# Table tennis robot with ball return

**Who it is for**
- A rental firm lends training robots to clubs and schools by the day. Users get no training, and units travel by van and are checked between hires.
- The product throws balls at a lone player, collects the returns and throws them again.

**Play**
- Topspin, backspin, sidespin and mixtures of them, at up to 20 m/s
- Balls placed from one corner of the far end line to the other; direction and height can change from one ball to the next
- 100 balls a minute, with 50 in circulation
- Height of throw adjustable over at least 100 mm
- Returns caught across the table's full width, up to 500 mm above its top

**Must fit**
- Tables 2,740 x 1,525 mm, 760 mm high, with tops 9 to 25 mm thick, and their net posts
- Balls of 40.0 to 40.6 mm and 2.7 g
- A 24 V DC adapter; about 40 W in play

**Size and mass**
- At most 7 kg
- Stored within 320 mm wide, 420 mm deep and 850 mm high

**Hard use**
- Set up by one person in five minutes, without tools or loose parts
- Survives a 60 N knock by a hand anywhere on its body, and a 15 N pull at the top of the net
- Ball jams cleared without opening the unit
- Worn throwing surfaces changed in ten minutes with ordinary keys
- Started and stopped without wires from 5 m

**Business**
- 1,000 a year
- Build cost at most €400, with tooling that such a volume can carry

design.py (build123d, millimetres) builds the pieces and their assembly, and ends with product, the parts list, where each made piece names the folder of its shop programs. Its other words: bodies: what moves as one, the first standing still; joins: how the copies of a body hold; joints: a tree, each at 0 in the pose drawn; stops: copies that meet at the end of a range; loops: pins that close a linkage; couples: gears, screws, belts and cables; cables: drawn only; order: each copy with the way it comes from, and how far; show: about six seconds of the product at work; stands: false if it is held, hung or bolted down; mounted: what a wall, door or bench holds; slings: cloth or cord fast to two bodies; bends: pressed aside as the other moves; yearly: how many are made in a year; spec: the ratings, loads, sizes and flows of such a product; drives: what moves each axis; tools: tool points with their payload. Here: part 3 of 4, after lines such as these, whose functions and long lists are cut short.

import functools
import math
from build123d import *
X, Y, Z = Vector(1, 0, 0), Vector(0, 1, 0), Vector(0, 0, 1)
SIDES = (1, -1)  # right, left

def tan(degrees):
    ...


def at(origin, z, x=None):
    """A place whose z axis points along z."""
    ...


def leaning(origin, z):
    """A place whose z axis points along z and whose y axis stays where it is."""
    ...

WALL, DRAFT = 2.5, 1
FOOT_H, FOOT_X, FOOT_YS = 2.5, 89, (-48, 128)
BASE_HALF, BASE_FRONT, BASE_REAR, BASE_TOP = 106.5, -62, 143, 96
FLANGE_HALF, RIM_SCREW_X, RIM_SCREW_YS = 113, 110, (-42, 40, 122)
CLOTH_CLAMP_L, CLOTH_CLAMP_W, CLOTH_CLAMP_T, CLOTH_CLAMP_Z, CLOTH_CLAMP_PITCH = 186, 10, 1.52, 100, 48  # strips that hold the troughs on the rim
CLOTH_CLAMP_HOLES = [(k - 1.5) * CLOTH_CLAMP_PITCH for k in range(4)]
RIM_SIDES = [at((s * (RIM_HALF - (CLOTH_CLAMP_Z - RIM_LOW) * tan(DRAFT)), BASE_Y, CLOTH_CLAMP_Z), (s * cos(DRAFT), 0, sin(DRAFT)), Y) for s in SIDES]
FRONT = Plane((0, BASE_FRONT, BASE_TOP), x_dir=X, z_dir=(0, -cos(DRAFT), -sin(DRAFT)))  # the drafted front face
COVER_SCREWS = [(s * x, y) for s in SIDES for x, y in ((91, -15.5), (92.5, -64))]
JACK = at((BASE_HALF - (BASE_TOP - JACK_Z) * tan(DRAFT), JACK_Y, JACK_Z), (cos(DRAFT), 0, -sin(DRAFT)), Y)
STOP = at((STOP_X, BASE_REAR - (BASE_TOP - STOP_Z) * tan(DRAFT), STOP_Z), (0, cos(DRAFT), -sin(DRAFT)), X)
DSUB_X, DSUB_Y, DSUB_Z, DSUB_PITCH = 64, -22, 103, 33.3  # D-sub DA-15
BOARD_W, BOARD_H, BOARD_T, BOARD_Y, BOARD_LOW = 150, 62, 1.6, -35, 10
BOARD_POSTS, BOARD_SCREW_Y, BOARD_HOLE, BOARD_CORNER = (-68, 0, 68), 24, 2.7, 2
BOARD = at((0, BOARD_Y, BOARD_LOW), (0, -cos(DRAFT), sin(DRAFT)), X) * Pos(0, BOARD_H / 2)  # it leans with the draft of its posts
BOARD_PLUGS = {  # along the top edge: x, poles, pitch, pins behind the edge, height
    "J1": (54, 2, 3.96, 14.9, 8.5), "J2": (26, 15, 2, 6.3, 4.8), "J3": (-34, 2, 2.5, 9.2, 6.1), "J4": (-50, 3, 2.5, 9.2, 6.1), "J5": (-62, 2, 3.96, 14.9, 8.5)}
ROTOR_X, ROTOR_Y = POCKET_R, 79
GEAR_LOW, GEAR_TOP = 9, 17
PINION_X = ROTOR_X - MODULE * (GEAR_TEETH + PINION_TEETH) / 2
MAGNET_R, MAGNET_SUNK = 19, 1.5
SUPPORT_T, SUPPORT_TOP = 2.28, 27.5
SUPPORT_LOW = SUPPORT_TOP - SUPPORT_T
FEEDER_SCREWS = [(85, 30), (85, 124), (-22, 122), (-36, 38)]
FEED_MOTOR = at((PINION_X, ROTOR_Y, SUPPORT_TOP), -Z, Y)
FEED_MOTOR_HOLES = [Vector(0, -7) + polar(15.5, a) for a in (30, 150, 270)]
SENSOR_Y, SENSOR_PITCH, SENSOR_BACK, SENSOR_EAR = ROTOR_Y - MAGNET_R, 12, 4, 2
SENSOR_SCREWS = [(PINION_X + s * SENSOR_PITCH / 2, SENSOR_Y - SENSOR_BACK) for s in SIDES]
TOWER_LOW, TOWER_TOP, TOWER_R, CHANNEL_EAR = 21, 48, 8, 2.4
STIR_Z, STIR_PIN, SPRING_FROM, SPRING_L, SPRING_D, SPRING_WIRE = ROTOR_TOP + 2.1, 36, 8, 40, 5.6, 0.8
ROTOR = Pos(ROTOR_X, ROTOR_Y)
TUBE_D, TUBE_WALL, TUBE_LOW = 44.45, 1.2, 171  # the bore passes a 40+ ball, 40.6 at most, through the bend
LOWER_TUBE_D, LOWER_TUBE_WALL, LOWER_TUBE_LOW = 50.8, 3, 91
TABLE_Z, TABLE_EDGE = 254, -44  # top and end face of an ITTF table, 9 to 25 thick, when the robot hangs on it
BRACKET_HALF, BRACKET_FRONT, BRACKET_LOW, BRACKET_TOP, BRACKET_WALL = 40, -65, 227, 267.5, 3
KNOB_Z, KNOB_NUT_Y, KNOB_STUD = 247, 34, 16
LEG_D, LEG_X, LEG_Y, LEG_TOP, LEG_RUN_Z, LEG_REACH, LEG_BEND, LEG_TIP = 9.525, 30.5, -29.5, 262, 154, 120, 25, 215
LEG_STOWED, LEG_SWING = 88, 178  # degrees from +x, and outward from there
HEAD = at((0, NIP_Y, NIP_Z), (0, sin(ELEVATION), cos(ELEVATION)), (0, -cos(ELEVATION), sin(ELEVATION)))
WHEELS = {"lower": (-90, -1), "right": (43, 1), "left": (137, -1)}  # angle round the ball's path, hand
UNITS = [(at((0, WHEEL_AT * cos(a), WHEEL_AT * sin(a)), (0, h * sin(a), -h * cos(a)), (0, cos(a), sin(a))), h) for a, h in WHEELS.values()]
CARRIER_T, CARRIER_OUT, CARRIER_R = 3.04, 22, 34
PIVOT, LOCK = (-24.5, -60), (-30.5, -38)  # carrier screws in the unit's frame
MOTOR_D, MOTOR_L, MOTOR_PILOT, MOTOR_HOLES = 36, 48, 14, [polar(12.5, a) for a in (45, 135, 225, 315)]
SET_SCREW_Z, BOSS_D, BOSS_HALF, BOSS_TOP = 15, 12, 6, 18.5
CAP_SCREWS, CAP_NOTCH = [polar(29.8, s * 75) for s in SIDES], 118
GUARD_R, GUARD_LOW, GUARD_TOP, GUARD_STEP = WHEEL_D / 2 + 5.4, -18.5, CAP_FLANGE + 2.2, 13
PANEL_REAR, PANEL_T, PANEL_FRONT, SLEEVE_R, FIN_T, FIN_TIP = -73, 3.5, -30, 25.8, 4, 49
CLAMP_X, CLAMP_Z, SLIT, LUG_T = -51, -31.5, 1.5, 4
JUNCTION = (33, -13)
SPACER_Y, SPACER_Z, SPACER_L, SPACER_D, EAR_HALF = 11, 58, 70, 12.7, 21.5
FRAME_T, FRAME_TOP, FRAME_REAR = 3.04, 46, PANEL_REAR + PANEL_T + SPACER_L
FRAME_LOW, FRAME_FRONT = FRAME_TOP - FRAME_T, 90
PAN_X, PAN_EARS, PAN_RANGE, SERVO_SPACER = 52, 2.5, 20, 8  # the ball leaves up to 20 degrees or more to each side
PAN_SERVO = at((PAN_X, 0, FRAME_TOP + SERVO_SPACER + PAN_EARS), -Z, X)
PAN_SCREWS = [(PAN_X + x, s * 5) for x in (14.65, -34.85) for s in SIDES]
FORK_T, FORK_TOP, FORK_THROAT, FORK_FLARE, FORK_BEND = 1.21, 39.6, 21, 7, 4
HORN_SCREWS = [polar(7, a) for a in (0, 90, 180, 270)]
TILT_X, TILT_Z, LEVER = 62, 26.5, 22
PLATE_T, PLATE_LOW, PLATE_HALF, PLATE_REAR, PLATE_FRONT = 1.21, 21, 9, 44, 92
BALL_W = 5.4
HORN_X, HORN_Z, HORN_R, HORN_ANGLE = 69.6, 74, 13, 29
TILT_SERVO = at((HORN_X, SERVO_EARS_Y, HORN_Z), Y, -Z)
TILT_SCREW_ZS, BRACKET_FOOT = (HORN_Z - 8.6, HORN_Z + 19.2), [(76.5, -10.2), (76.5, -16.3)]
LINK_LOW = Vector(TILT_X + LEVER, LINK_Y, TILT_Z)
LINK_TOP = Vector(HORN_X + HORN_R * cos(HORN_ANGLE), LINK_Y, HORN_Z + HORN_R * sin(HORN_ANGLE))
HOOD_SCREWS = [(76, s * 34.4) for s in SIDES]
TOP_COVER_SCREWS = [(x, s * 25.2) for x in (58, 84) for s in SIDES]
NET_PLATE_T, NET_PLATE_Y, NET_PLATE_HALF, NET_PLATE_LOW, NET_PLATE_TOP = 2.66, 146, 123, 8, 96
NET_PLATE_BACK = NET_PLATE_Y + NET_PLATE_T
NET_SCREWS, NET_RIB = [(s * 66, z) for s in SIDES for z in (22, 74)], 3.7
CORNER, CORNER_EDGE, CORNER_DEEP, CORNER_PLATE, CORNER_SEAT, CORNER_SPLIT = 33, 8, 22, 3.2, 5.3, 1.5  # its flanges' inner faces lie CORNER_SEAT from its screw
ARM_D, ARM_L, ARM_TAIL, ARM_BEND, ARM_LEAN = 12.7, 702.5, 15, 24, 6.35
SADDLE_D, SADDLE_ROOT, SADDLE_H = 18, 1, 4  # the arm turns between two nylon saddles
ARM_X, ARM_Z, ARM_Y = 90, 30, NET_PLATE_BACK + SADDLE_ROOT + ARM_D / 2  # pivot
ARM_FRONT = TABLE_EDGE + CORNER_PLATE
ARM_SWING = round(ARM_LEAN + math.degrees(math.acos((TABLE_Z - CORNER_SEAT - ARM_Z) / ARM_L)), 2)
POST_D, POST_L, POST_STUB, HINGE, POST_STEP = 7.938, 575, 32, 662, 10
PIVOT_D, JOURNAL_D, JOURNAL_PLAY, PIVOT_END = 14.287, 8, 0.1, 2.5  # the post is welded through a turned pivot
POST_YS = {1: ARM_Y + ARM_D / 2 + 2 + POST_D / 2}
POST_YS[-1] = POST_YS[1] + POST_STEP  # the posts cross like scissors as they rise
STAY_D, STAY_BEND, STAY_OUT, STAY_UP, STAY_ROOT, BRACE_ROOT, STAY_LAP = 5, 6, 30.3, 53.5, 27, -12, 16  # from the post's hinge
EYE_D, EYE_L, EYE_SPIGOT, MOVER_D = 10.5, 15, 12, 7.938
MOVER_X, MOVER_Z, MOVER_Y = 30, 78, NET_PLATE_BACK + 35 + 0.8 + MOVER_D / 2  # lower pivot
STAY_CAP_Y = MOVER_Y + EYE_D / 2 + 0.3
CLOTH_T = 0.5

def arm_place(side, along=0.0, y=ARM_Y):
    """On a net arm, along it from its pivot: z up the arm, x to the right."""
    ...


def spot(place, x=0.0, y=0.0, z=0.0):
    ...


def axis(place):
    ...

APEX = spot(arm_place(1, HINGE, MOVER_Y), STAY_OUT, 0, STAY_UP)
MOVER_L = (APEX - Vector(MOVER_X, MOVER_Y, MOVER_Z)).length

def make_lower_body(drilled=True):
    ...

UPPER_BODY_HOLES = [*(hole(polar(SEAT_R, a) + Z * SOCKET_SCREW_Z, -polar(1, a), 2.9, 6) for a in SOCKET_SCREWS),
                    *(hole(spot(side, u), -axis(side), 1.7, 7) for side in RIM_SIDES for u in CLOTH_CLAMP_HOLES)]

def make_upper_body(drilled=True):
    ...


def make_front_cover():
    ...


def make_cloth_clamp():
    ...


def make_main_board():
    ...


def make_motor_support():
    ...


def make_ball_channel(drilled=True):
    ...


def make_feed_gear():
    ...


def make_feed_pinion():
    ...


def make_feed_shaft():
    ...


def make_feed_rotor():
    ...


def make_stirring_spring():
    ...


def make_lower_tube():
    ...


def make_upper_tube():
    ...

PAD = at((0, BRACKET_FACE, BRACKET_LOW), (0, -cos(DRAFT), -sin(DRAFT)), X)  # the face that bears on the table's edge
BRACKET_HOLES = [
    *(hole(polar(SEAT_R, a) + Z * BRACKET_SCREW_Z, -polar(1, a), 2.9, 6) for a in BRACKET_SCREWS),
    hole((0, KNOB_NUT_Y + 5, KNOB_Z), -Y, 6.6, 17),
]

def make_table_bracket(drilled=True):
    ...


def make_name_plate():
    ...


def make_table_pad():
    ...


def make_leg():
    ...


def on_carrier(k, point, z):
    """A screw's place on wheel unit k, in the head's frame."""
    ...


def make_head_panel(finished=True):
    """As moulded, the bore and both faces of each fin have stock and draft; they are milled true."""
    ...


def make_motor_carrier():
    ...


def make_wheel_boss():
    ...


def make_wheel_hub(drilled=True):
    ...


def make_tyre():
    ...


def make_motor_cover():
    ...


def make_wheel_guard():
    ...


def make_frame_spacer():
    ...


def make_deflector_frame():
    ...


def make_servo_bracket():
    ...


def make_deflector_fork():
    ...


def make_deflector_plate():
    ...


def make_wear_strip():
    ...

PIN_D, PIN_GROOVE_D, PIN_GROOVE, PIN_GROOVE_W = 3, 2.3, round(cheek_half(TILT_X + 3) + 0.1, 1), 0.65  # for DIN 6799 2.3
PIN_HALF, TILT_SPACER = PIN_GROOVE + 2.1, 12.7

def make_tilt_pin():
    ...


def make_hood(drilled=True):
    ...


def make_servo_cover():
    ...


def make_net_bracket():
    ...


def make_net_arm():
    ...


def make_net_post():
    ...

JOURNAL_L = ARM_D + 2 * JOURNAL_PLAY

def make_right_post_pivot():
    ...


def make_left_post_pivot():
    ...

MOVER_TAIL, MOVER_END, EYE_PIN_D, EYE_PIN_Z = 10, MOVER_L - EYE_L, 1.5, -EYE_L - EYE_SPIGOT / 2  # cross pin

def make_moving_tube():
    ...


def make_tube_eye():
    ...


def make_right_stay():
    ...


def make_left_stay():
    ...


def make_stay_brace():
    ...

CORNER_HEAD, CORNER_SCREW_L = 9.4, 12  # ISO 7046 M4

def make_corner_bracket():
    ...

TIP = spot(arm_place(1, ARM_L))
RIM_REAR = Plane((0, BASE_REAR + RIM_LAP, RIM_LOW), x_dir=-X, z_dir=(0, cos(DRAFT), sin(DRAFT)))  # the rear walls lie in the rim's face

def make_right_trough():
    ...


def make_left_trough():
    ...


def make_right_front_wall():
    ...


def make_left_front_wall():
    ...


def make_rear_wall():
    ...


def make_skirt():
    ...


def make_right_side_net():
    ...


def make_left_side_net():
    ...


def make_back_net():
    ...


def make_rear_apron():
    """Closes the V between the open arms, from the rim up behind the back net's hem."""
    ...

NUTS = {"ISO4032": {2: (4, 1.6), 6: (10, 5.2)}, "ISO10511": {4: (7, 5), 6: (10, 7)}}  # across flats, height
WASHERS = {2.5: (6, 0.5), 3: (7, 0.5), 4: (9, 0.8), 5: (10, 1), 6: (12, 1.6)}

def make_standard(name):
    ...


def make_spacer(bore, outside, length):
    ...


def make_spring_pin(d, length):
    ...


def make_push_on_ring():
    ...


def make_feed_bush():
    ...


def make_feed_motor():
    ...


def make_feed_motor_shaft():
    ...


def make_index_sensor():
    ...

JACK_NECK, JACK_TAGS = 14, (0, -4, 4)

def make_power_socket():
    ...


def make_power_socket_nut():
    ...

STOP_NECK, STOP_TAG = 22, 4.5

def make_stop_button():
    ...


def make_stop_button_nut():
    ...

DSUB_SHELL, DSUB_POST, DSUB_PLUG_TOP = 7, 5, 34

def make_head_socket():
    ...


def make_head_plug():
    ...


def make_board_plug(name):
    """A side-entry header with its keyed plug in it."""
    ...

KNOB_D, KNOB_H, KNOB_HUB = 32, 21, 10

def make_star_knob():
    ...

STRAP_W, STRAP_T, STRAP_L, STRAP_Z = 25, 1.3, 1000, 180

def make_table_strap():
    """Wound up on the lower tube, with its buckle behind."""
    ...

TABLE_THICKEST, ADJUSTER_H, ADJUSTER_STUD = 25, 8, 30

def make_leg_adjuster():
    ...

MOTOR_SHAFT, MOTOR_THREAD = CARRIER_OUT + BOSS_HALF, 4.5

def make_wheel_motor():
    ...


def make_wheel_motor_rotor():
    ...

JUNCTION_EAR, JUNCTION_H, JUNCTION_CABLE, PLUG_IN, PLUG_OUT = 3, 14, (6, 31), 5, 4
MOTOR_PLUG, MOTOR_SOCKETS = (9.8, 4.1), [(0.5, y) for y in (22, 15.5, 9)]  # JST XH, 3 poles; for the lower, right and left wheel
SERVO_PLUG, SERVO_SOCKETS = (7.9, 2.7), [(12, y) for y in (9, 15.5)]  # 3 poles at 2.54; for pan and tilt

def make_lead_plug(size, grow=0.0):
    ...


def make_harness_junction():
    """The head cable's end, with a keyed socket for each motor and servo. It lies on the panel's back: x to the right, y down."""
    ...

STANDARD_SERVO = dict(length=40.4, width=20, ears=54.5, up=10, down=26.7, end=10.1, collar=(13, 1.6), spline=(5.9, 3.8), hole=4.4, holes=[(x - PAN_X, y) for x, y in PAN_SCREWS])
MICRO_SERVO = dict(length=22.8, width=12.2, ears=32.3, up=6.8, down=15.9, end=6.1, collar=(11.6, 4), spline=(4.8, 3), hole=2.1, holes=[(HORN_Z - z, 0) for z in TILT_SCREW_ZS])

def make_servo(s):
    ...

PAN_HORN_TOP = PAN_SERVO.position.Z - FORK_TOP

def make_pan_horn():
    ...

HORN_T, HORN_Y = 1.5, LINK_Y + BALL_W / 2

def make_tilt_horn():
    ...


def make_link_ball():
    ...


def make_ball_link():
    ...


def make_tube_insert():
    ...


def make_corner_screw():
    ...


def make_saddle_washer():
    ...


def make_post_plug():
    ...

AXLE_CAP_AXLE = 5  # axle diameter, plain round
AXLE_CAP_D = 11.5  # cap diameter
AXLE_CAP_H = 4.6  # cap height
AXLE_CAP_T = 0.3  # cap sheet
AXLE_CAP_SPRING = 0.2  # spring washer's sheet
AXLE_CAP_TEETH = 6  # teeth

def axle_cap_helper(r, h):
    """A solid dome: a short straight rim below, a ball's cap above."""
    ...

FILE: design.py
def make_axle_cap_washer():
    edge, rise = AXLE_CAP_D / 2 - AXLE_CAP_T, 0.07 * AXLE_CAP_D
    with BuildPart() as washer:
        with Locations((0, 0, rise / 2 + AXLE_CAP_SPRING)):
            Cone(edge, AXLE_CAP_AXLE / 2, rise)  # dished, so that its teeth bite when pulled
        with Locations((0, 0, AXLE_CAP_SPRING / 2)):
            Cylinder(edge, AXLE_CAP_SPRING)
        with Locations((0, 0, rise / 2)):
            Cone(edge - 0.3, AXLE_CAP_AXLE / 2 - 0.3, rise, mode=Mode.SUBTRACT)
        Cylinder(AXLE_CAP_AXLE / 2, 4 * rise + 4, mode=Mode.SUBTRACT)
        with PolarLocations(AXLE_CAP_AXLE / 2 + AXLE_CAP_D * 0.03, AXLE_CAP_TEETH):
            Box(AXLE_CAP_D * 0.12, AXLE_CAP_AXLE * 0.1 + 0.4, 4 * rise + 4, mode=Mode.SUBTRACT)  # slots between the teeth
    return washer.part


def make_axle_cap_cap():
    with BuildPart() as cap:
        add(axle_cap_helper(AXLE_CAP_D / 2, AXLE_CAP_H))
        add(axle_cap_helper(AXLE_CAP_D / 2 - AXLE_CAP_T, AXLE_CAP_H - AXLE_CAP_T), mode=Mode.SUBTRACT)
    return cap.part


# ================================================================ Where things stand
PINION = Pos(PINION_X, ROTOR_Y) * Rot(0, 0, -90)
DSUB = Pos(DSUB_X, DSUB_Y, DSUB_Z)
KNOB = at((0, TUBE_D / 2 + KNOB_STUD, KNOB_Z), Y)
LEGS = [Pos(s * LEG_X, LEG_Y) * Rot(0, 0, 90 - s * (90 - LEG_STOWED)) for s in SIDES]
ADJUSTERS = [leg * Pos(LEG_REACH, 0, TABLE_Z - TABLE_THICKEST - ADJUSTER_H) for leg in LEGS]
TUBE_SCREWS = [at(h["at"], -h["along"]) for h in UPPER_BODY_HOLES[:4] + BRACKET_HOLES[:2]]
FLIP = Rot(180, 0, 0)
WHEEL_PLACES = [HEAD * unit for unit, _ in UNITS]
MOTORS = [wheel * Pos(0, 0, CARRIER_OUT) * FLIP for wheel in WHEEL_PLACES]
CARRIERS = [HEAD * unit * Pos(0, 0, CARRIER_OUT - CARRIER_T / 2) * Rot(90 - 90 * hand, 0, 0) for unit, hand in UNITS]
CARRIER_SCREWS = [HEAD * on_carrier(k, point, CARRIER_OUT + FIN_T) for k in range(3) for point in (PIVOT, LOCK)]
JUNCTION_PLACE = HEAD * at((PANEL_REAR, *JUNCTION), -X, Y)
TILT_PIN = HEAD * at((TILT_X, 0, TILT_Z), Y, X)
LINK_ENDS = [HEAD * at(p, way, X) for p, way in ((LINK_TOP, Y), (LINK_LOW, -Y))]
ARM_PIVOTS = [at((s * ARM_X, NET_PLATE_BACK, ARM_Z), Y) for s in SIDES]
MOVER_PIVOTS = [at((s * MOVER_X, NET_PLATE_BACK, MOVER_Z), Y) for s in SIDES]
POSTS = [arm_place(s, HINGE, POST_YS[s]) for s in SIDES]
POST_PIVOTS = [at(arm_place(s, HINGE, ARM_Y + ARM_D / 2 + JOURNAL_PLAY).position, Y, axis(arm_place(s))) for s in SIDES]
SADDLES = [at((s * ARM_X, ARM_Y - way * (ARM_D / 2 + SADDLE_ROOT), ARM_Z), way * Y, axis(arm_place(s))) for way in SIDES for s in SIDES]
APEXES = [Vector(s * APEX.X, MOVER_Y, APEX.Z) for s in SIDES]
STAY_CAPS = [at((apex.X, STAY_CAP_Y, apex.Z), Y) for apex in APEXES]
MOVERS = [leaning((s * MOVER_X, MOVER_Y, MOVER_Z), apex - Vector(s * MOVER_X, MOVER_Y, MOVER_Z)) for s, apex in zip(SIDES, APEXES)]
TIPS = [at((s * TIP.X, ARM_FRONT, TIP.Z), -Y, x) for s, x in zip(SIDES, (-Z, -X))]
MOVER_STAND = MOVER_Y - MOVER_D / 2 - WASHERS[4][1] - NET_PLATE_BACK
STANDOFF_L = MOVER_STAND - NUTS["ISO10511"][4][1]
NET_NUTS = [at((x, BASE_REAR - WALL - (BASE_TOP - z + 4.5) * tan(DRAFT), z), -Y) for x, z in NET_SCREWS]


def lift(place, z):
    return place * Pos(0, 0, z)


def under_frame(x, y):
    return HEAD * at((x, y, FRAME_LOW), -Z)


if __name__ == "__main__":
    std = make_standard
    leg, adjuster, spring, bush = make_leg(), make_leg_adjuster(), make_stirring_spring(), make_feed_bush()
    carrier, motor, rotor, boss, hub, tyre = make_motor_carrier(), make_wheel_motor(), make_wheel_motor_rotor(), make_wheel_boss(), make_wheel_hub(), make_tyre()
    cover, guard, spacer, ball = make_motor_cover(), make_wheel_guard(), make_frame_spacer(), make_link_ball()
    arm, post, mover, eye, brace = make_net_arm(), make_net_post(), make_moving_tube(), make_tube_eye(), make_stay_brace()
    corner, insert, cap, cap_washer, wall = make_corner_bracket(), make_tube_insert(), make_axle_cap_cap(), make_axle_cap_washer(), make_rear_wall()
    plug, eye_pin, motor_plug, servo_plug = make_post_plug(), make_spring_pin(EYE_PIN_D, 8), make_lead_plug(MOTOR_PLUG), make_lead_plug(SERVO_PLUG)
    clamp, saddle, large_washer, corner_screw = make_cloth_clamp(), make_saddle_washer(), make_spacer(6.4, SADDLE_D, WASHERS[6][1]), make_corner_screw()
    servo_spacer, pin_spacer, stand = make_spacer(3.2, 6, SERVO_SPACER), make_spacer(3.2, 6, TILT_SPACER), make_spacer(4, 8, STANDOFF_L)
    supply_plug = make_board_plug("J1")
    assembly = Compound(children=[
        Location() * make_lower_body(),  # Lower body-1
        Location() * make_upper_body(),  # Upper body-1
        FRONT.location * make_front_cover(),  # Front cover-1
        *[Pos(s * FOOT_X, y, FOOT_H) * std("Foot") for s in SIDES for y in FOOT_YS],  # Foot
        *[at((s * RIM_SCREW_X, y, BASE_TOP - WALL), -Z) * std("Rim screw") for s in SIDES for y in RIM_SCREW_YS],  # Rim screw
        *[FRONT.location * Pos(x, y) * std("Front cover screw") for x, y in COVER_SCREWS],  # Front cover screw
        BOARD * make_main_board(),  # Main board-1
        BOARD * Pos(0, BOARD_SCREW_Y, BOARD_T) * std("Board screw"),  # Board screw-1
        *[BOARD * Pos(BOARD_PLUGS[name][0], BOARD_H / 2, BOARD_T) * supply_plug for name in ("J1", "J5")],  # Supply connector
        BOARD * Pos(BOARD_PLUGS["J2"][0], BOARD_H / 2, BOARD_T) * make_board_plug("J2"),  # Head connector-1
        BOARD * Pos(BOARD_PLUGS["J3"][0], BOARD_H / 2, BOARD_T) * make_board_plug("J3"),  # Feeder connector-1
        BOARD * Pos(BOARD_PLUGS["J4"][0], BOARD_H / 2, BOARD_T) * make_board_plug("J4"),  # Sensor connector-1
        JACK * make_power_socket(),  # Power socket-1
        lift(JACK, -WALL) * make_power_socket_nut(),  # Power socket nut-1
        STOP * make_stop_button(),  # Stop button-1
        lift(STOP, -WALL) * make_stop_button_nut(),  # Stop button nut-1
        DSUB * make_head_socket(),  # Head socket-1
        *[DSUB * at((0, s * DSUB_PITCH / 2, -WALL), -Z) * std("Socket screw") for s in SIDES],  # Socket screw
        DSUB * make_head_plug(),  # Head plug-1

        Location() * make_motor_support(),  # Motor support-1
        Location() * make_ball_channel(),  # Ball channel-1
        *[Pos(x, y, SUPPORT_TOP + CHANNEL_EAR) * std("Feeder screw") for x, y in FEEDER_SCREWS],  # Feeder screw
        FEED_MOTOR * make_feed_motor(),  # Feed motor-1
        FEED_MOTOR * make_feed_motor_shaft(),  # Feed motor shaft-1
        *[FEED_MOTOR * Pos(p.X, p.Y, SUPPORT_T) * std("Feed motor screw") for p in FEED_MOTOR_HOLES],  # Feed motor screw

        Pos(PINION_X, SENSOR_Y, SUPPORT_LOW) * make_index_sensor(),  # Index sensor-1
        *[at((x, y, SUPPORT_LOW - SENSOR_EAR), -Z) * std("Sensor screw") for x, y in SENSOR_SCREWS],  # Sensor screw
        PINION * make_feed_pinion(),  # Feed pinion-1
        lift(PINION, GEAR_LOW) * FLIP * make_push_on_ring(),  # Pinion ring-1
        *[PINION * Pos(s * MAGNET_R, 0, GEAR_TOP - MAGNET_SUNK) * std("Index magnet") for s in SIDES],  # Index magnet
        *[place * bush for place in (lift(ROTOR, TOWER_TOP), lift(ROTOR, TOWER_LOW) * FLIP)],  # Feed bush
        ROTOR * make_feed_shaft(),  # Feed shaft-1
        ROTOR * make_feed_gear(),  # Feed gear-1
        lift(ROTOR, GEAR_LOW) * FLIP * std("Gear washer"),  # Gear washer-1
        lift(ROTOR, GEAR_LOW - WASHERS[4][1]) * FLIP * std("Gear screw"),  # Gear screw-1
        ROTOR * make_feed_rotor(),  # Feed rotor-1
        ROTOR * at((0, -STIR_PIN / 2, STIR_Z), Y) * make_spring_pin(4, STIR_PIN),  # Stirring pin-1
        *[ROTOR * at((0, s * SPRING_FROM, STIR_Z), s * Y) * spring for s in SIDES],  # Stirring spring

        Location() * make_lower_tube(),  # Lower tube-1
        Location() * make_table_bracket(),  # Table bracket-1
        *[place * std("Tube screw") for place in TUBE_SCREWS],  # Tube screw
        Pos(0, BRACKET_FRONT + 1, BRACKET_TOP) * make_name_plate(),  # Name plate-1
        PAD * make_table_pad(),  # Table pad-1
        at((0, KNOB_NUT_Y, KNOB_Z), -Y, Z) * std("Knob nut"),  # Knob nut-1
        KNOB * make_star_knob(),  # Star knob-1
        *[place * leg for place in LEGS],  # Leg
        *[lift(place, LEG_TOP) * std("Leg washer") for place in LEGS],  # Leg washer
        *[lift(place, LEG_TOP + WASHERS[6][1]) * std("Leg screw") for place in LEGS],  # Leg screw
        *[place * adjuster for place in ADJUSTERS],  # Leg adjuster
        Pos(0, 0, STRAP_Z) * make_table_strap(),  # Table strap-1

        Location() * make_upper_tube(),  # Upper tube-1
        HEAD * make_head_panel(),  # Head panel-1
        HEAD * at((CLAMP_X, -SLIT / 2 - LUG_T, CLAMP_Z), -Y) * std("Clamp screw"),  # Clamp screw-1
        HEAD * at((CLAMP_X, SLIT / 2 + LUG_T, CLAMP_Z), Y, X) * std("Clamp nut"),  # Clamp nut-1
        JUNCTION_PLACE * make_harness_junction(),  # Harness junction-1
        lift(JUNCTION_PLACE, JUNCTION_EAR) * std("Junction screw"),  # Junction screw-1
        *[JUNCTION_PLACE * Pos(x, y, JUNCTION_H) * motor_plug for x, y in MOTOR_SOCKETS],  # Motor plug
        *[JUNCTION_PLACE * Pos(x, y, JUNCTION_H) * servo_plug for x, y in SERVO_SOCKETS],  # Servo plug
        *[place * carrier for place in CARRIERS],  # Motor carrier
        *[lift(place, -FIN_T - CARRIER_T) * FLIP * std("Carrier nut") for place in CARRIER_SCREWS],  # Carrier nut
        *[place * std("Carrier washer") for place in CARRIER_SCREWS],  # Carrier washer
        *[lift(place, WASHERS[5][1]) * std("Carrier screw") for place in CARRIER_SCREWS],  # Carrier screw
        *[place * motor for place in MOTORS],  # Wheel motor
        *[place * rotor for place in MOTORS],  # Wheel motor rotor
        *[place * Pos(p.X, p.Y, CARRIER_T) * std("Wheel motor screw") for place in MOTORS for p in MOTOR_HOLES],  # Wheel motor screw
        *[place * boss for place in WHEEL_PLACES],  # Wheel boss
        *[place * hub for place in WHEEL_PLACES],  # Wheel hub
        *[place * tyre for place in WHEEL_PLACES],  # Tyre
        *[place * at((-7, 0, SET_SCREW_Z), -X) * std("Wheel set screw") for place in WHEEL_PLACES],  # Wheel set screw
        *[place * cover for place in WHEEL_PLACES],  # Motor cover
        *[place * guard for place in WHEEL_PLACES],  # Wheel guard
        *[place * Pos(p.X, p.Y, GUARD_TOP) * std("Motor cover screw") for place in WHEEL_PLACES for p in CAP_SCREWS],  # Motor cover screw

        *[HEAD * at((PANEL_REAR + PANEL_T, s * SPACER_Y, SPACER_Z), X) * spacer for s in SIDES],  # Frame spacer
        *[HEAD * at((x, s * SPACER_Y, SPACER_Z), way) * std("Spacer screw") for x, way in ((FRAME_REAR + FRAME_T, X), (PANEL_REAR, -X)) for s in SIDES],  # Spacer screw
        HEAD * make_deflector_frame(),  # Deflector frame-1
        HEAD * PAN_SERVO * make_servo(STANDARD_SERVO),  # Pan servo-1
        HEAD * PAN_SERVO * make_pan_horn(),  # Pan horn-1
        *[HEAD * Pos(x, y, FRAME_TOP) * servo_spacer for x, y in PAN_SCREWS],  # Servo spacer
        *[HEAD * Pos(x, y, PAN_SERVO.position.Z) * std("Pan servo washer") for x, y in PAN_SCREWS],  # Pan servo washer
        *[HEAD * Pos(x, y, PAN_SERVO.position.Z + WASHERS[3][1]) * std("Pan servo screw") for x, y in PAN_SCREWS],  # Pan servo screw
        HEAD * make_servo_bracket(),  # Servo bracket-1
        *[under_frame(x, y) * std("Servo bracket screw") for x, y in BRACKET_FOOT],  # Servo bracket screw
        HEAD * TILT_SERVO * make_servo(MICRO_SERVO),  # Tilt servo-1
        HEAD * TILT_SERVO * Rot(0, 0, -90 - HORN_ANGLE) * make_tilt_horn(),  # Tilt horn-1
        *[HEAD * TILT_SERVO * Pos(x, y, PAN_EARS) * std("Tilt servo screw") for x, y in MICRO_SERVO["holes"]],  # Tilt servo screw
        HEAD * leaning(LINK_LOW, LINK_TOP - LINK_LOW) * make_ball_link(),  # Ball link-1
        *[place * ball for place in LINK_ENDS],  # Link ball
        *[lift(place, BALL_W / 2 + t) * std("Link screw") for place, t in zip(LINK_ENDS, (HORN_T, PLATE_T))],  # Link screw
        *[lift(place, -BALL_W / 2) * FLIP * std("Link nut") for place in LINK_ENDS],  # Link nut
        HEAD * make_deflector_fork(),  # Deflector fork-1
        *[HEAD * at(p + (PAN_X, 0, FORK_TOP - FORK_T), -Z) * std("Fork screw") for p in HORN_SCREWS],  # Fork screw
        HEAD * make_deflector_plate(),  # Deflector plate-1
        HEAD * Pos(PLATE_REAR, 0, PLATE_LOW) * make_wear_strip(),  # Wear strip-1
        TILT_PIN * make_tilt_pin(),  # Tilt pin-1
        *[lift(TILT_PIN * turn, PLATE_HALF + 0.05) * pin_spacer for turn in (Location(), FLIP)],  # Tilt spacer
        *[lift(TILT_PIN * turn, PIN_GROOVE + 0.02) * std("Tilt pin clip") for turn in (Location(), FLIP)],  # Tilt pin clip
        HEAD * make_servo_cover(),  # Servo cover-1
        *[under_frame(x, y) * std("Servo cover screw") for x, y in TOP_COVER_SCREWS],  # Servo cover screw
        HEAD * make_hood(),  # Hood-1
        *[under_frame(x, y) * std("Hood washer") for x, y in HOOD_SCREWS],  # Hood washer
        *[lift(under_frame(x, y), WASHERS[2.5][1]) * std("Hood screw") for x, y in HOOD_SCREWS],  # Hood screw

        Location() * make_net_bracket(),  # Net bracket-1
        *[at((x, NET_PLATE_BACK, z), Y) * std("Net bracket screw") for x, z in NET_SCREWS],  # Net bracket screw
        *[place * std("Net bracket washer") for place in NET_NUTS],  # Net bracket washer
        *[lift(place, WASHERS[4][1]) * std("Net bracket nut") for place in NET_NUTS],  # Net bracket nut
        *[arm_place(s) * arm for s in SIDES],  # Net arm
        *[lift(place, -NET_PLATE_T) * FLIP * std("Arm stud") for place in ARM_PIVOTS],  # Arm stud
        *[place * saddle for place in SADDLES],  # Arm washer
        *[lift(place, ARM_D + 2 * SADDLE_ROOT) * large_washer for place in ARM_PIVOTS],  # Arm nut washer
        *[lift(place, ARM_D + 2 * SADDLE_ROOT + WASHERS[6][1]) * std("Arm nut") for place in ARM_PIVOTS],  # Arm nut
        *[place * insert for place in TIPS],  # Tube insert
        *[place * corner for place in TIPS],  # Corner bracket
        *[lift(place, CORNER_PLATE) * corner_screw for place in TIPS],  # Corner screw
        *[place * post for place in POSTS],  # Net post
        POST_PIVOTS[0] * make_right_post_pivot(),  # Right post pivot-1
        POST_PIVOTS[1] * make_left_post_pivot(),  # Left post pivot-1
        *[lift(place, -JOURNAL_L) * FLIP * std("Post washer") for place in POST_PIVOTS],  # Post washer
        *[lift(place, -JOURNAL_L - WASHERS[5][1]) * FLIP * std("Post screw") for place in POST_PIVOTS],  # Post screw
        *[lift(place, -POST_L) * FLIP * plug for place in POSTS],  # Post plug
        POSTS[0] * make_right_stay(),  # Right stay-1
        POSTS[1] * make_left_stay(),  # Left stay-1
        *[place * Rot(0, 0, 90 - 90 * s) * brace for s, place in zip(SIDES, POSTS)],  # Stay brace
        *[place * cap for place in STAY_CAPS],  # Stay cap
        *[place * cap_washer for place in STAY_CAPS],  # Stay cap washer
        *[place * mover for place in MOVERS],  # Moving tube
        *[lift(place, MOVER_L) * eye for place in MOVERS],  # Tube eye
        *[place * at((0, -4, MOVER_L + EYE_PIN_Z), Y) * eye_pin for place in MOVERS],  # Eye pin
        *[lift(place, -NET_PLATE_T) * FLIP * std("Standoff screw") for place in MOVER_PIVOTS],  # Standoff screw
        *[place * stand for place in MOVER_PIVOTS],  # Standoff
        *[lift(place, STANDOFF_L) * std("Moving tube nut") for place in MOVER_PIVOTS],  # Moving tube nut
        *[lift(place, MOVER_STAND + z) * std("Moving tube washer") for z in (0, MOVER_D + WASHERS[4][1]) for place in MOVER_PIVOTS],  # Moving tube washer
        *[lift(place, MOVER_STAND + MOVER_D + 2 * WASHERS[4][1]) * std("Moving tube screw") for place in MOVER_PIVOTS],  # Moving tube screw

        Location() * make_right_trough(),  # Right trough-1
        Location() * make_left_trough(),  # Left trough-1
        Location() * make_right_front_wall(),  # Right front wall-1
        Location() * make_left_front_wall(),  # Left front wall-1
        *[lift(RIM_REAR.location, CLOTH_T / 2) * Rot(0, 90 - 90 * s, 0) * wall for s in SIDES],  # Rear wall
        Location() * make_skirt(),  # Skirt-1
        Location() * make_rear_apron(),  # Rear apron-1
        Location() * make_right_side_net(),  # Right side net-1
        Location() * make_left_side_net(),  # Left side net-1
        Location() * make_back_net(),  # Back net-1
        *[lift(side, CLOTH_T) * clamp for side in RIM_SIDES],  # Cloth clamp
        *[side * Pos(u, 0, CLOTH_T + CLOTH_CLAMP_T) * std("Cloth clamp screw") for side in RIM_SIDES for u in CLOTH_CLAMP_HOLES],  # Cloth clamp screw
    ])


# ================================================================ The product
def xyz(v):
    return [round(c, 4) for c in v]


def copies(name, *numbers):
    return [f"{name}-{n}" for n in numbers]


def each(name, count, k=0):
    """The count copies of a piece that belong to unit k."""
    return copies(name, *range(k * count + 1, (k + 1) * count + 1))


def ones(*names, k=0):
    return [f"{name}-{k + 1}" for name in names]


def thread(male, d, pitch, start, end):
    return {"male": male, "d": d, "pitch": pitch, "from": xyz(start), "to": xyz(end)}


def hinge(name, on, moves, place, **more):
    return {"name": name, "type": "hinge", "on": on, "moves": moves, "at": xyz(place.position), "axis": xyz(axis(place)), **more}


def put(names, way=None, travel=30, **more):
    step = {"put": [names] if isinstance(names, str) else names, **more}
    return step if way is None else {**step, "from": xyz(way), "travel": travel}


def group(name, *steps):
    return {"group": name, "steps": list(steps)}


AHEAD, ABOVE = spot(HEAD, x=1) - HEAD.position, axis(HEAD)
HANDS = ("right", "left")
ABS, NYLON, ACETAL, SHEET, BAR, STEEL = "ABS", "PA6-GF30", "acetal (POM)", "aluminium 5052-H32", "aluminium 6061-T6", "structural steel S355"
BLACK, PAINT, ANODISED, CLOTH, MESH = "#232428 plastic", "#1d1e21 paint", "black anodised", "#232228 fabric", "#141418 fabric"
MADE = {
    "Lower body": (ABS, BLACK), "Upper body": (ABS, BLACK), "Front cover": (ABS, "#26282d plastic"), "Main board": ("FR4", "green plastic"),
    "Motor support": ("galvanised steel DX51D", "zinc steel"), "Ball channel": (ABS, BLACK), "Feed gear": (ACETAL, "white plastic"), "Feed pinion": ("PA6", "white plastic"),
    "Feed shaft": ("stainless steel 303", "stainless steel"), "Feed rotor": (ACETAL, BLACK), "Stirring spring": ("spring steel", "steel"),
    "Lower tube": (BAR, ANODISED), "Upper tube": ("aluminium 6063-T6", ANODISED), "Table bracket": (NYLON, BLACK), "Name plate": ("acrylic", "#101012 plastic"),
    "Table pad": ("rubber", "#3a3b3e rubber"), "Leg": (STEEL, PAINT),
    "Head panel": (NYLON, BLACK), "Motor carrier": (SHEET, ANODISED), "Wheel boss": (BAR, ANODISED), "Wheel hub": (ABS, BLACK), "Tyre": ("foam", "#37383b foam"),
    "Motor cover": (ABS, BLACK), "Wheel guard": (ABS, BLACK), "Frame spacer": (BAR, ANODISED),
    "Deflector frame": (SHEET, ANODISED), "Servo bracket": (SHEET, "aluminium"), "Deflector fork": ("stainless spring steel 301", PAINT), "Deflector plate": (SHEET, ANODISED),
    "Wear strip": ("steel DC01", "white paint"), "Tilt pin": ("stainless steel 303", "stainless steel"), "Hood": ("PC", BLACK), "Servo cover": (ABS, BLACK),
    "Net bracket": (STEEL, PAINT), "Net arm": (STEEL, PAINT), "Net post": (STEEL, PAINT), "Moving tube": (STEEL, PAINT), "Tube eye": (ACETAL, BLACK),
    "Right post pivot": (STEEL, PAINT), "Left post pivot": (STEEL, PAINT), "Cloth clamp": (SHEET, ANODISED),
    "Right stay": (STEEL, PAINT), "Left stay": (STEEL, PAINT), "Stay brace": (STEEL, PAINT), "Corner bracket": (ABS, "#2c313b plastic"),
    "Right trough": ("fabric", CLOTH), "Left trough": ("fabric", CLOTH), "Right front wall": ("fabric", CLOTH), "Left front wall": ("fabric", CLOTH),
    "Rear wall": ("fabric", CLOTH), "Skirt": ("fabric", CLOTH),
    "Right side net": ("fabric", MESH), "Left side net": ("fabric", MESH), "Back net": ("fabric", MESH), "Rear apron": ("fabric", CLOTH),
}


def unit(name, material, finish, grams, *threads):
    return {"bought": name, "material": material, "finish": finish, "grams": grams, **({"threads": list(threads)} if threads else {})}


GEAR_MOTOR, JACK_NAME = "gear motor 37 mm, 24 V, 60 rpm, 0.5 N m at 0.3 A", "DC panel socket 5.5 x 2.5 with M12 nut, 24 V 5 A"
BRUSHLESS = "brushless motor 36 x 48, 24 V, 270 KV, 1.4 A, 0.05 N m, two ball bearings, 5 mm D shaft"
STOP_NAME = "latching stop button for a 16 mm hole, twist to release, one opening contact, 24 V DC 5 A"
PAN_NAME = "standard model servo with two ball bearings and aluminium disc horn 4 x M3, 5 V, 0.4 N m"
TILT_NAME = "micro model servo with steel gears and aluminium single horn, 5 V, 1.2 A, 0.4 N m"
LINK_NAME, CAP_NAME = "model push rod with two M2 ball links", f"push-on axle cap {STAY_D} mm, domed, steel"
BOUGHT = {
    "Feed motor": unit(GEAR_MOTOR, "steel", "zinc steel", 158, *(thread(False, 3, 0.5, p, p - Z * 3) for p in FEED_MOTOR_HOLES)),
    "Feed motor shaft": unit(GEAR_MOTOR, "steel", "steel", 7),
    "Feed bush": unit("flanged plain bush 8 x 10 x 7.5, flange 15, plastic", "filled pa6 with solid lubricant", "dark grey plastic", 0.45),
    "Pinion ring": unit("push-on retaining ring for a 6 mm shaft, toothed, outside 15.2", "spring steel", "blackened steel", 0.3),
    "Stirring pin": unit(f"spring pin 4 x {STIR_PIN}, ISO 8752", "spring steel", "blackened steel", 2.3),
    "Index sensor": unit("Hall switch in a flanged case, 3.3 to 24 V, open collector", "pbt", "black plastic", 2),
    "Power socket": unit(JACK_NAME, "pa6, glass-filled", "black plastic", 2.6, thread(True, 12, 1, (0, 0, -JACK_NECK), (0, 0, 0))),
    "Power socket nut": unit(JACK_NAME, "brass, nickel-plated", "nickel", 2.1, thread(False, 12, 1, (0, 0, -4.3), (0, 0, 0))),
    "Stop button": unit(STOP_NAME, "pa6", "red plastic", 16, thread(True, 16, 1, (0, 0, -STOP_NECK), (0, 0, 0))),
    "Stop button nut": unit(STOP_NAME, "brass, nickel-plated", "nickel", 2.8, thread(False, 16, 1, (0, 0, -3), (0, 0, 0))),
    "Table strap": unit(f"polyester webbing strap {STRAP_W} x {STRAP_L}, with an end loop and an adjustable side-release buckle", "fabric", CLOTH, 40),
    "Head socket": unit("D-sub DA-15 socket with M3 posts, 5 A a pin", "steel", "#2a56a8 plastic", 9, *(thread(False, 3, 0.5, (0, s * DSUB_PITCH / 2, 0), (0, s * DSUB_PITCH / 2, DSUB_POST)) for s in SIDES)),
    "Head plug": unit("D-sub DA-15 plug in a side-exit hood, 5 A a pin", "abs", "black plastic", 22),
    "Supply connector": unit("JST VH header and plug, 2 poles, 10 A", "pa6", "white plastic", 1.2),
    "Head connector": unit("JST PH header and plug, 15 poles, 2 A", "pa6", "white plastic", 2.4),
    "Feeder connector": unit("JST XH header and plug, 2 poles, 3 A", "pa6", "white plastic", 0.5),
    "Sensor connector": unit("JST XH header and plug, 3 poles, 3 A", "pa6", "white plastic", 0.7),
    "Star knob": unit(f"star knob {KNOB_D}, M6x{KNOB_STUD} stud, DIN 6336", "pa6, glass-filled", "black plastic", 15.5, thread(True, 6, 1, (0, 0, 0), (0, 0, -KNOB_STUD))),
    "Leg adjuster": unit("levelling screw M6 x 30 with a soft 20 mm pad", "steel", "black plastic", 9, thread(True, 6, 1, (0, 0, 0), (0, 0, -ADJUSTER_STUD))),
    "Wheel motor": unit(BRUSHLESS, "steel", "blackened steel", 185, *(thread(False, 3, 0.5, p, p - Z * MOTOR_THREAD) for p in MOTOR_HOLES)),
    "Wheel motor rotor": unit(BRUSHLESS, "steel", "steel", 11),
    "Harness junction": unit("moulded end of the head cable, 15 x 0.34 mm2, with three JST XH and two servo sockets", "pvc", "black plastic", 14),
    "Motor plug": unit("JST XH plug, 3 poles, 3 A", "pa6", "black plastic", 0.4), "Servo plug": unit("keyed servo plug, 3 poles, 3 A", "pa6", "black plastic", 0.3),
    "Pan servo": unit(PAN_NAME, "pa6, glass-filled", "black plastic", 38.8),
    "Pan horn": unit(PAN_NAME, "aluminium", "aluminium", 3.2, *(thread(False, 3, 0.5, p + Z * PAN_HORN_TOP, p + Z * (PAN_HORN_TOP - 3)) for p in HORN_SCREWS)),
    "Tilt servo": unit(TILT_NAME, "pa6, glass-filled", "black plastic", 17), "Tilt horn": unit(TILT_NAME, "aluminium", "aluminium", 1.3),
    "Ball link": unit(LINK_NAME, "steel", "blackened steel", 1.4), "Link ball": unit(LINK_NAME, "brass", "brass", 0.35),
    "Servo spacer": unit("aluminium round spacer M3 x 8, plain, outside 6", "aluminium", "aluminium", 0.44),
    "Tilt spacer": unit("aluminium round spacer M3 x 12.7, plain, outside 6", "aluminium", ANODISED, 0.7),
    "Standoff": unit("steel round spacer M4 x 30, threaded, outside 8", "steel", "zinc steel", 8.9, thread(False, 4, 0.7, (0, 0, 0), (0, 0, STANDOFF_L))),
    "Arm washer": unit("saddle washer M6 for 12.7 tube, outside 18", "pa6", "black plastic", 0.7),
    "Arm nut washer": unit("large washer M6, outside 18, ISO 7093", "steel", "zinc steel", 2.8),
    "Corner screw": unit("countersunk screw M4 x 12, cross recess, ISO 7046, brass-plated", "steel", "brass", 1.3, thread(True, 4, 0.7, (0, 0, 2 - CORNER_HEAD / 2), (0, 0, -CORNER_SCREW_L))),
    "Tube insert": unit("ribbed threaded tube insert M4 for 12.7 x 1.5 tube", "pa6", "black plastic", 2, thread(False, 4, 0.7, (0, 0, 0), (0, 0, -12))),
    "Post plug": unit("ribbed plug for 8 x 1.5 tube, domed", "hdpe", "black plastic", 0.2),
    "Eye pin": unit("spring pin 1.5 x 8, ISO 8752", "spring steel", "blackened steel", 0.066),
    "Stay cap": unit(CAP_NAME, "zinc steel", "blackened steel", 0.5), "Stay cap washer": unit(CAP_NAME, "spring steel", "zinc steel", 0.11),
}
BLACK_SCREWS = ("Front cover screw", "Rim screw", "Tube screw", "Motor cover screw", "Carrier screw", "Carrier washer", "Spacer screw", "Clamp screw", "Hood screw", "Hood washer", "Servo cover screw",
                "Fork screw", "Post screw", "Post washer", "Cloth clamp screw")
FINISHES = dict.fromkeys(BLACK_SCREWS, "blackened steel")

LEAD_PLUGS = [*each("Motor plug", 3), *each("Servo plug", 2)]
BODIES = {
    "base": ["Lower body-1"],
    "feed rotor": [*ones("Feed shaft", "Feed gear", "Gear washer", "Gear screw", "Feed rotor", "Stirring pin"), *each("Stirring spring", 2)],
    "feed pinion": [*ones("Feed motor shaft", "Feed pinion", "Pinion ring"), *each("Index magnet", 2)],
    "knob": ["Star knob-1"],
    "head": [*ones("Upper tube", "Head panel", "Clamp screw", "Clamp nut", "Harness junction", "Junction screw", "Deflector frame", "Pan servo", "Servo bracket", "Tilt servo", "Servo cover", "Hood"),
             *(c for name in ("Frame spacer", "Servo bracket screw", "Tilt servo screw", "Hood washer", "Hood screw") for c in each(name, 2)),
             *(c for name in ("Spacer screw", "Servo spacer", "Pan servo washer", "Pan servo screw", "Servo cover screw") for c in each(name, 4)), *LEAD_PLUGS],
    "fork": [*ones("Pan horn", "Deflector fork", "Tilt pin"), *each("Fork screw", 4), *(c for name in ("Tilt spacer", "Tilt pin clip") for c in each(name, 2))],
    "plate": [*ones("Deflector plate", "Wear strip"), *ones("Link ball", "Link screw", "Link nut", k=1)],
    "horn": ones("Tilt horn", "Link ball", "Link screw", "Link nut"),
    "link": ["Ball link-1"],
}
# Thread locker goes on the set screws, the link's nuts, the arm studs, and the post, fork and motor screws; it cracks ABS, so screws that touch plastic (tube, gear, leg, carrier pivot)
# have a dry polyamide patch instead. The tube screws are tightened to 0.15 N m. The arms and moving tubes have lock nuts.
JOINS = [
    *([foot, "Lower body-1", "glue"] for foot in each("Foot", 4)),
    *([plug, "Main board-1", "solder"] for plug in (*each("Supply connector", 2), *ones("Head connector", "Feeder connector", "Sensor connector"))),
    ["Head plug-1", "Head socket-1", "press"], *([plug, "Harness junction-1", "press"] for plug in LEAD_PLUGS),  # they hold by the friction of their contacts and pull off by hand
    ["Pinion ring-1", "Feed motor shaft-1", "press"], ["Stirring pin-1", "Feed shaft-1", "press"],
    *([bush, "Ball channel-1", "press"] for bush in each("Feed bush", 2)),  # rotor and gear lie on their flanges and keep them in
    *([spring, "Stirring pin-1", "press"] for spring in each("Stirring spring", 2)),  # twisted onto the pin, their coils grip it
    *([magnet, "Feed pinion-1", "glue"] for magnet in each("Index magnet", 2)),
    ["Name plate-1", "Table bracket-1", "glue"], ["Table pad-1", "Table bracket-1", "glue"],
    ["Table strap-1", "Lower tube-1", "glue"],  # its loop round the tube takes the pull; the glue only keeps it at its height
    ["Head panel-1", "Upper tube-1", "clamp"], ["Wear strip-1", "Deflector plate-1", "glue"],
    # The apron hangs on the cord in its hem, behind the back net, which overlaps it. The nets are sewn to each other round the posts
    ["Skirt-1", "Upper body-1", "glue"], *(["Rear apron-1", wall, "sew"] for wall in each("Rear wall", 2)),
]
HEAD_DOWN, HEAD_OUT = LOWER_TUBE_LOW - TUBE_LOW, BRACKET_TOP - TUBE_LOW + 3  # the rings lie at -80, -40, 0 and 40
NET_OPEN = {f"{hand} net arm": ARM_SWING for hand in HANDS}
JOINTS = [
    hinge("feed", "base", "feed rotor", lift(ROTOR, TOWER_TOP)),
    hinge("feed motor", "base", "feed pinion", lift(PINION, GEAR_TOP)),
    {**hinge("knob", "base", "knob", KNOB, range=[0, 360 * 13], pitch=1, comes_out=True), "type": "screw"},
    {**hinge("head", "base", "head", Pos(0, 0, BRACKET_TOP), range={"slide": [HEAD_DOWN, HEAD_OUT], "turn": [-180, 180]}, after={"knob": 360, **NET_OPEN}, comes_out=True,
             holds_by=["Star knob-1", "Upper tube-1"]), "type": "turn-slide"},
    hinge("pan", "head", "fork", HEAD * Pos(PAN_X, 0, FORK_TOP), range=[-PAN_RANGE, PAN_RANGE]),
    hinge("tilt", "head", "horn", HEAD * at((HORN_X, HORN_Y, HORN_Z), Y), range=[0, 2 * HORN_ANGLE]),
    hinge("plate", "fork", "plate", TILT_PIN),
    {**hinge("link", "horn", "link", HEAD * at(LINK_TOP, LINK_TOP - LINK_LOW)), "type": "ball"},
]
LOOPS = [{"between": ["link", "plate"], "type": "ball", "at": xyz(LINK_ENDS[1].position), "axis": xyz(X)}]
DRIVES = [
    {"joint": "feed", "by": ones("Feed motor", "Feed motor shaft"), "rated": 0.95, "peak": 0.95, "speed": 180},
    {"joint": "pan", "by": ones("Pan servo", "Pan horn"), "rated": 0.13, "peak": 0.4, "speed": 300},
    {"joint": "tilt", "by": ones("Tilt servo", "Tilt horn"), "rated": 0.13, "peak": 0.4, "speed": 500},
]
STOPS = [{"joint": "head.slide", "at": HEAD_DOWN, "between": ["Upper tube-1", "Upper body-1"]}]
SLINGS, WHEEL_STEPS = [["Back net-1", "right post", "left post"], ["Rear apron-1", "right arm", "left arm"]], []
GAP_SWING = 1.5  # the gap is set with the lock screw only slackened, by its play in its hole, 1.5 mm at the tread each way
WHEEL_CHANGE, LOCK_OUT = 54, 360 * 15  # with the lock screw out, a unit swings away until its wheel can slide off

for k, (name, (_, hand)) in enumerate(WHEELS.items()):
    carrier, wheel, lock, out = f"{name} carrier", f"{name} wheel", f"{name} lock", axis(WHEEL_PLACES[k])
    outward = spot(WHEEL_PLACES[k], x=1) - WHEEL_PLACES[k].position
    BODIES[carrier] = [*ones("Motor carrier", "Wheel motor", "Motor cover", "Wheel guard", k=k), *each("Wheel motor screw", 4, k),
                       *each("Carrier nut", 2, k), *each("Motor cover screw", 2, k), *ones("Carrier washer", "Carrier screw", k=2 * k)]
    BODIES[lock] = ones("Carrier washer", "Carrier screw", k=2 * k + 1)
    BODIES[wheel] = ones("Wheel motor rotor", "Wheel boss", "Wheel hub", "Tyre", "Wheel set screw", k=k)
    JOINS += [[*ones("Wheel boss", "Wheel hub", k=k), "press"], [*ones("Tyre", "Wheel hub", k=k), "glue"], *([nut, f"Motor carrier-{k + 1}", "press"] for nut in each("Carrier nut", 2, k))]
    JOINTS += [hinge(f"{name} gap", "head", carrier, at(CARRIER_SCREWS[2 * k].position, -hand * out), range=[-GAP_SWING, WHEEL_CHANGE], after={lock: LOCK_OUT, **NET_OPEN},
                     holds_by=[f"Motor carrier-{k + 1}", "Head panel-1"]),
               {**hinge(lock, carrier, lock, CARRIER_SCREWS[2 * k + 1], range=[0, LOCK_OUT], pitch=0.8, comes_out=True), "type": "screw"},
               hinge(wheel, carrier, wheel, WHEEL_PLACES[k])]
    DRIVES += [{"joint": wheel, "by": ones("Wheel motor", "Wheel motor rotor", k=k), "rated": 0.05, "peak": 0.075, "speed": 36000}]
    WHEEL_STEPS += [
        group(f"{name} unit", put(f"Motor carrier-{k + 1}"), put(each("Carrier nut", 2, k), -out, 5), put(ones("Wheel motor", "Wheel motor rotor", k=k), out, 35), put(each("Wheel motor screw", 4, k), -out, 10),
              group(wheel, put(f"Wheel hub-{k + 1}"), put(f"Wheel boss-{k + 1}", out, 20), put(f"Tyre-{k + 1}", -out, 26)), put(f"@{wheel}", -out), put(f"Wheel set screw-{k + 1}", -outward, 8),
              put(f"Motor cover-{k + 1}", out, 52), put(f"Wheel guard-{k + 1}", out, 108), put(each("Motor cover screw", 2, k), out, 10)),
        put(f"@{name} unit", outward, 60), put(each("Carrier washer", 2, k), out, 5), put(each("Carrier screw", 2, k), out, 12),
    ]

NET_STEPS = []

for k, (side, hand) in enumerate(zip(SIDES, HANDS)):
    stay_name, cloth_name, wall_name, net_name, pivot_name = (f"{hand.title()} {piece}-1" for piece in ("stay", "trough", "front wall", "side net", "post pivot"))
    leg, arm, post, mover, corner = (f"{hand} {body}" for body in ("leg", "arm", "post", "moving tube", "corner"))
    BODIES |= {leg: ones("Leg", "Leg washer", "Leg screw", k=k), f"{hand} adjuster": ones("Leg adjuster", k=k), corner: ones("Corner bracket", k=k),
               arm: [*ones("Net arm", "Tube insert", "Corner screw", "Rear wall", k=k), *copies("Arm washer", k + 1, k + 3), cloth_name, wall_name, net_name, *["Rear apron-1"] * (1 - k)],
               post: [*ones("Net post", "Post plug", "Stay brace", "Stay cap", "Stay cap washer", "Post washer", "Post screw", k=k), pivot_name, stay_name, *["Back net-1"] * (1 - k)],
               mover: ones("Moving tube", "Tube eye", "Eye pin", k=k)}
    JOINS += [[*ones("Tube insert", "Net arm", k=k), "press"], [f"Stay cap washer-{k + 1}", stay_name, "press"],
              [*ones("Post plug", "Net post", k=k), "press"], [*ones("Eye pin", "Moving tube", k=k), "press"],
              *([c, f"Net post-{k + 1}", "weld"] for c in (pivot_name, stay_name, f"Stay brace-{k + 1}")), [f"Stay brace-{k + 1}", stay_name, "weld"],
              [f"Rear wall-{k + 1}", "Upper body-1", "glue"], ["Skirt-1", wall_name, "sew"], *([c, cloth_name, "sew"] for c in (wall_name, f"Rear wall-{k + 1}"))]
    JOINTS += [
        hinge(leg, "base", leg, at(lift(LEGS[k], LEG_TOP).position, -side * Z), range=[0, LEG_SWING], after=NET_OPEN),
        {**hinge(f"{hand} adjuster", leg, f"{hand} adjuster", ADJUSTERS[k], range=[0, 360 * (LEG_TIP - ADJUSTERS[k].position.Z + ADJUSTER_STUD + 1)], pitch=1, comes_out=True), "type": "screw"},
        # The lock nut presses the saddles with 1.2 kN: their friction, 3.9 N m, holds the arm's 3.7 anywhere on its way.
        hinge(f"{hand} net arm", "base", arm, at((side * ARM_X, ARM_Y, ARM_Z), side * Y), range=[0, ARM_SWING], holds_by=[f"Arm washer-{k + 1}", "Net bracket-1"]),
        hinge(corner, arm, corner, at(TIPS[k].position, side * Y), after=NET_OPEN, holds_by=ones("Corner screw", "Corner bracket", k=k)),
        hinge(post, arm, post, at(POSTS[k].position, side * Y)),
        hinge(mover, "base", mover, at(MOVERS[k].position, side * Y)),
    ]
    LOOPS += [{"between": [post, mover], "at": xyz(APEXES[k]), "axis": xyz(Y)}]
    STOPS += [{"joint": f"{hand} net arm", "at": end, "between": [f"Net arm-{k + 1}", "Net bracket-1"]} for end in (0, ARM_SWING)]
    SLINGS += [*([c, "base", arm] for c in (cloth_name, wall_name, f"Rear wall-{k + 1}")), [net_name, post, arm]]
    NET_STEPS += [
        put(f"Arm washer-{k + 1}", Y), group(arm, put(f"Net arm-{k + 1}"), put(f"Tube insert-{k + 1}", -Y, 15)), put(f"@{arm}", Y),
        put(f"Arm washer-{k + 3}", Y), put(f"Arm nut washer-{k + 1}", Y), put(f"Arm nut-{k + 1}", Y),
        group(post, put(pivot_name), put(f"Net post-{k + 1}", -axis(POSTS[k]), 45), put(stay_name, side * X), put(f"Stay brace-{k + 1}", side * X), put(f"Post plug-{k + 1}", -axis(POSTS[k]), 12)),
        put(f"@{post}", Y), put(f"Post washer-{k + 1}", -Y, 5), put(f"Post screw-{k + 1}", -Y, 10),
        put(f"Moving tube nut-{k + 1}", Y), put(f"Moving tube washer-{k + 1}", Y),
        group(mover, put(f"Moving tube-{k + 1}"), put(f"Tube eye-{k + 1}", axis(MOVERS[k]), 15), put(f"Eye pin-{k + 1}", Y, 12)), put(f"@{mover}", Y),
        put(f"Moving tube washer-{k + 3}", Y), put(f"Moving tube screw-{k + 1}", Y), put(ones("Stay cap", "Stay cap washer", k=k), Y, 5),
    ]

ORDER = [
    put("Lower body-1"), put(each("Foot", 4), -Z, 5), put("Power socket-1", axis(JACK), 25), put("Power socket nut-1", -axis(JACK), 20),
    group("net bracket", put("Net bracket-1"), put(each("Arm stud", 2), -Y), put(each("Standoff", 2), Y, 5), put(each("Standoff screw", 2), -Y, 12)), put("@net bracket", Y),
    put(each("Net bracket screw", 4), Y), put(each("Net bracket washer", 4), -Y, 10), put(each("Net bracket nut", 4), -Y, 10),
    group("feeder", put("Motor support-1"), put(ones("Feed motor", "Feed motor shaft"), Z), put(each("Feed motor screw", 3), -Z, 10), put("Index sensor-1", -Z, 10), put(each("Sensor screw", 2), -Z, 10),
          group("pinion", put("Feed pinion-1"), put(each("Index magnet", 2), Z, 5)), put("@pinion", -Z, 15), put("Pinion ring-1", -Z, 6),
          group("channel", put("Ball channel-1"), put("Feed bush-1", Z, 10), put("Feed bush-2", -Z, 10)), put("@channel", Z, 10),
          put("Feed shaft-1", Z, 45), put("Feed gear-1", -Z, 15), put("Gear washer-1", -Z, 5), put("Gear screw-1", -Z, 10), put("Feed rotor-1", Z, 60),
          put("Stirring pin-1", Y, 25), put("Stirring spring-1", Y, 12), put("Stirring spring-2", -Y, 12)),
    put("@feeder", Z, 95), put(each("Feeder screw", 4), Z, 15),
    put("Stop button-1", axis(STOP), 30), put("Stop button nut-1", -axis(STOP), 26),  # after the feeder, which comes down past their place
    group("board", put("Main board-1"), put([*each("Supply connector", 2), *ones("Head connector", "Feeder connector", "Sensor connector")], axis(BOARD), 10)), put("@board", spot(BOARD, y=1) - BOARD.position, 90), put("Board screw-1", axis(BOARD), 10),
    group("top", put("Upper body-1"), put("Head socket-1", Z, 12), put(each("Socket screw", 2), -Z, 10), put("Lower tube-1", Z, 40), *(put(f"Tube screw-{n}", axis(TUBE_SCREWS[n - 1]), 8) for n in (1, 2, 3, 4))),
    put("@top", Z), put(each("Rim screw", 6), -Z, 12), put("Front cover-1", FRONT.z_dir, 10), put(each("Front cover screw", 4), FRONT.z_dir, 10),
    group("hanger", put("Table bracket-1"), put("Knob nut-1", Z), put("Table pad-1", -Y), put(each("Leg", 2), -Z, 40), put(each("Leg washer", 2), Z, 10), put(each("Leg screw", 2), Z, 20),
          put(each("Leg adjuster", 2), Z), put("Name plate-1", Z, 5)),
    put("@hanger", Z, 120), *(put(f"Tube screw-{n}", axis(TUBE_SCREWS[n - 1]), 8) for n in (5, 6)), put("Table strap-1", in_place="tied"),
    group("head", put("Upper tube-1"), put("Head panel-1", AHEAD, 55), put("Clamp screw-1", -X, 18), put("Clamp nut-1", X, 8), put("Harness junction-1", -AHEAD, 5), put("Junction screw-1", -AHEAD, 10), *WHEEL_STEPS,
          group("deflector", put("Deflector frame-1"), put(each("Frame spacer", 2), -AHEAD, 5), put(each("Spacer screw", 2), AHEAD, 14),
                put(each("Servo spacer", 4), ABOVE, 5), put(ones("Pan servo", "Pan horn"), ABOVE, 20), put(each("Pan servo washer", 4), ABOVE, 5), put(each("Pan servo screw", 4), ABOVE, 15),
                group("tilt drive", put("Servo bracket-1"), put(ones("Tilt servo", "Tilt horn"), X, 20), put(each("Tilt servo screw", 2), X, 6),
                      put(["Ball link-1", *each("Link ball", 2)], AHEAD, 10), put("Link screw-1", X, 12), put("Link nut-1", -X, 4)),
                put("@tilt drive", AHEAD), put(each("Servo bracket screw", 2), -ABOVE, 8), put("Servo cover-1", ABOVE, 60), put(each("Servo cover screw", 4), -ABOVE, 12),
                put("Deflector fork-1", -ABOVE), put(each("Fork screw", 4), -ABOVE, 6),
                group("plate", put("Deflector plate-1"), put("Wear strip-1", -ABOVE, 5)), put("@plate", -ABOVE), put(each("Tilt spacer", 2), -ABOVE), put("Tilt pin-1", X, 60),
                put(each("Tilt pin clip", 2), -AHEAD, 6), put("Link screw-2", -X, 40), put("Link nut-2", X, 5), put("Hood-1", AHEAD, 45),
                put(each("Hood washer", 2), -ABOVE, 3), put(each("Hood screw", 2), -ABOVE, 10)),
          put("@deflector", AHEAD, 20), put(each("Spacer screw", 2, 1), -AHEAD, 14), put(LEAD_PLUGS, -AHEAD, 8)),
    put("@head", Z, 100), put("Star knob-1", Y, 20), put("Head plug-1", Z, 8),
    *NET_STEPS,
    # The cloth is sewn up first, then laced round the arms and posts and laid round the rim
    *(put(c, in_place="tied") for c in (*ones("Right trough", "Left trough", "Right front wall", "Left front wall", "Skirt"), *each("Rear wall", 2), *ones("Right side net", "Left side net", "Back net", "Rear apron"))),
    *(step for k, side in enumerate(RIM_SIDES) for step in (put(f"Cloth clamp-{k + 1}", axis(side), 10), put(each("Cloth clamp screw", 4, k), axis(side), 10))),
    put(each("Corner bracket", 2), -Y, 10), put(each("Corner screw", 2), -Y, 15),
]

# The back net lies pleated round the tube and the head, which press it aside as it is drawn open.
BRUSHED = [*ones("Upper body", "Lower tube", "Table strap", "Table bracket", "Star knob", "Knob nut", "Upper tube", "Head panel"), *each("Leg", 2), *each("Leg adjuster", 2), *each("Frame spacer", 2), "Net arm-2"]
SWEEPING = [c for name in ("Net post", "Post plug", "Stay brace") for c in each(name, 2)]  # the posts press the apron forward as they rise
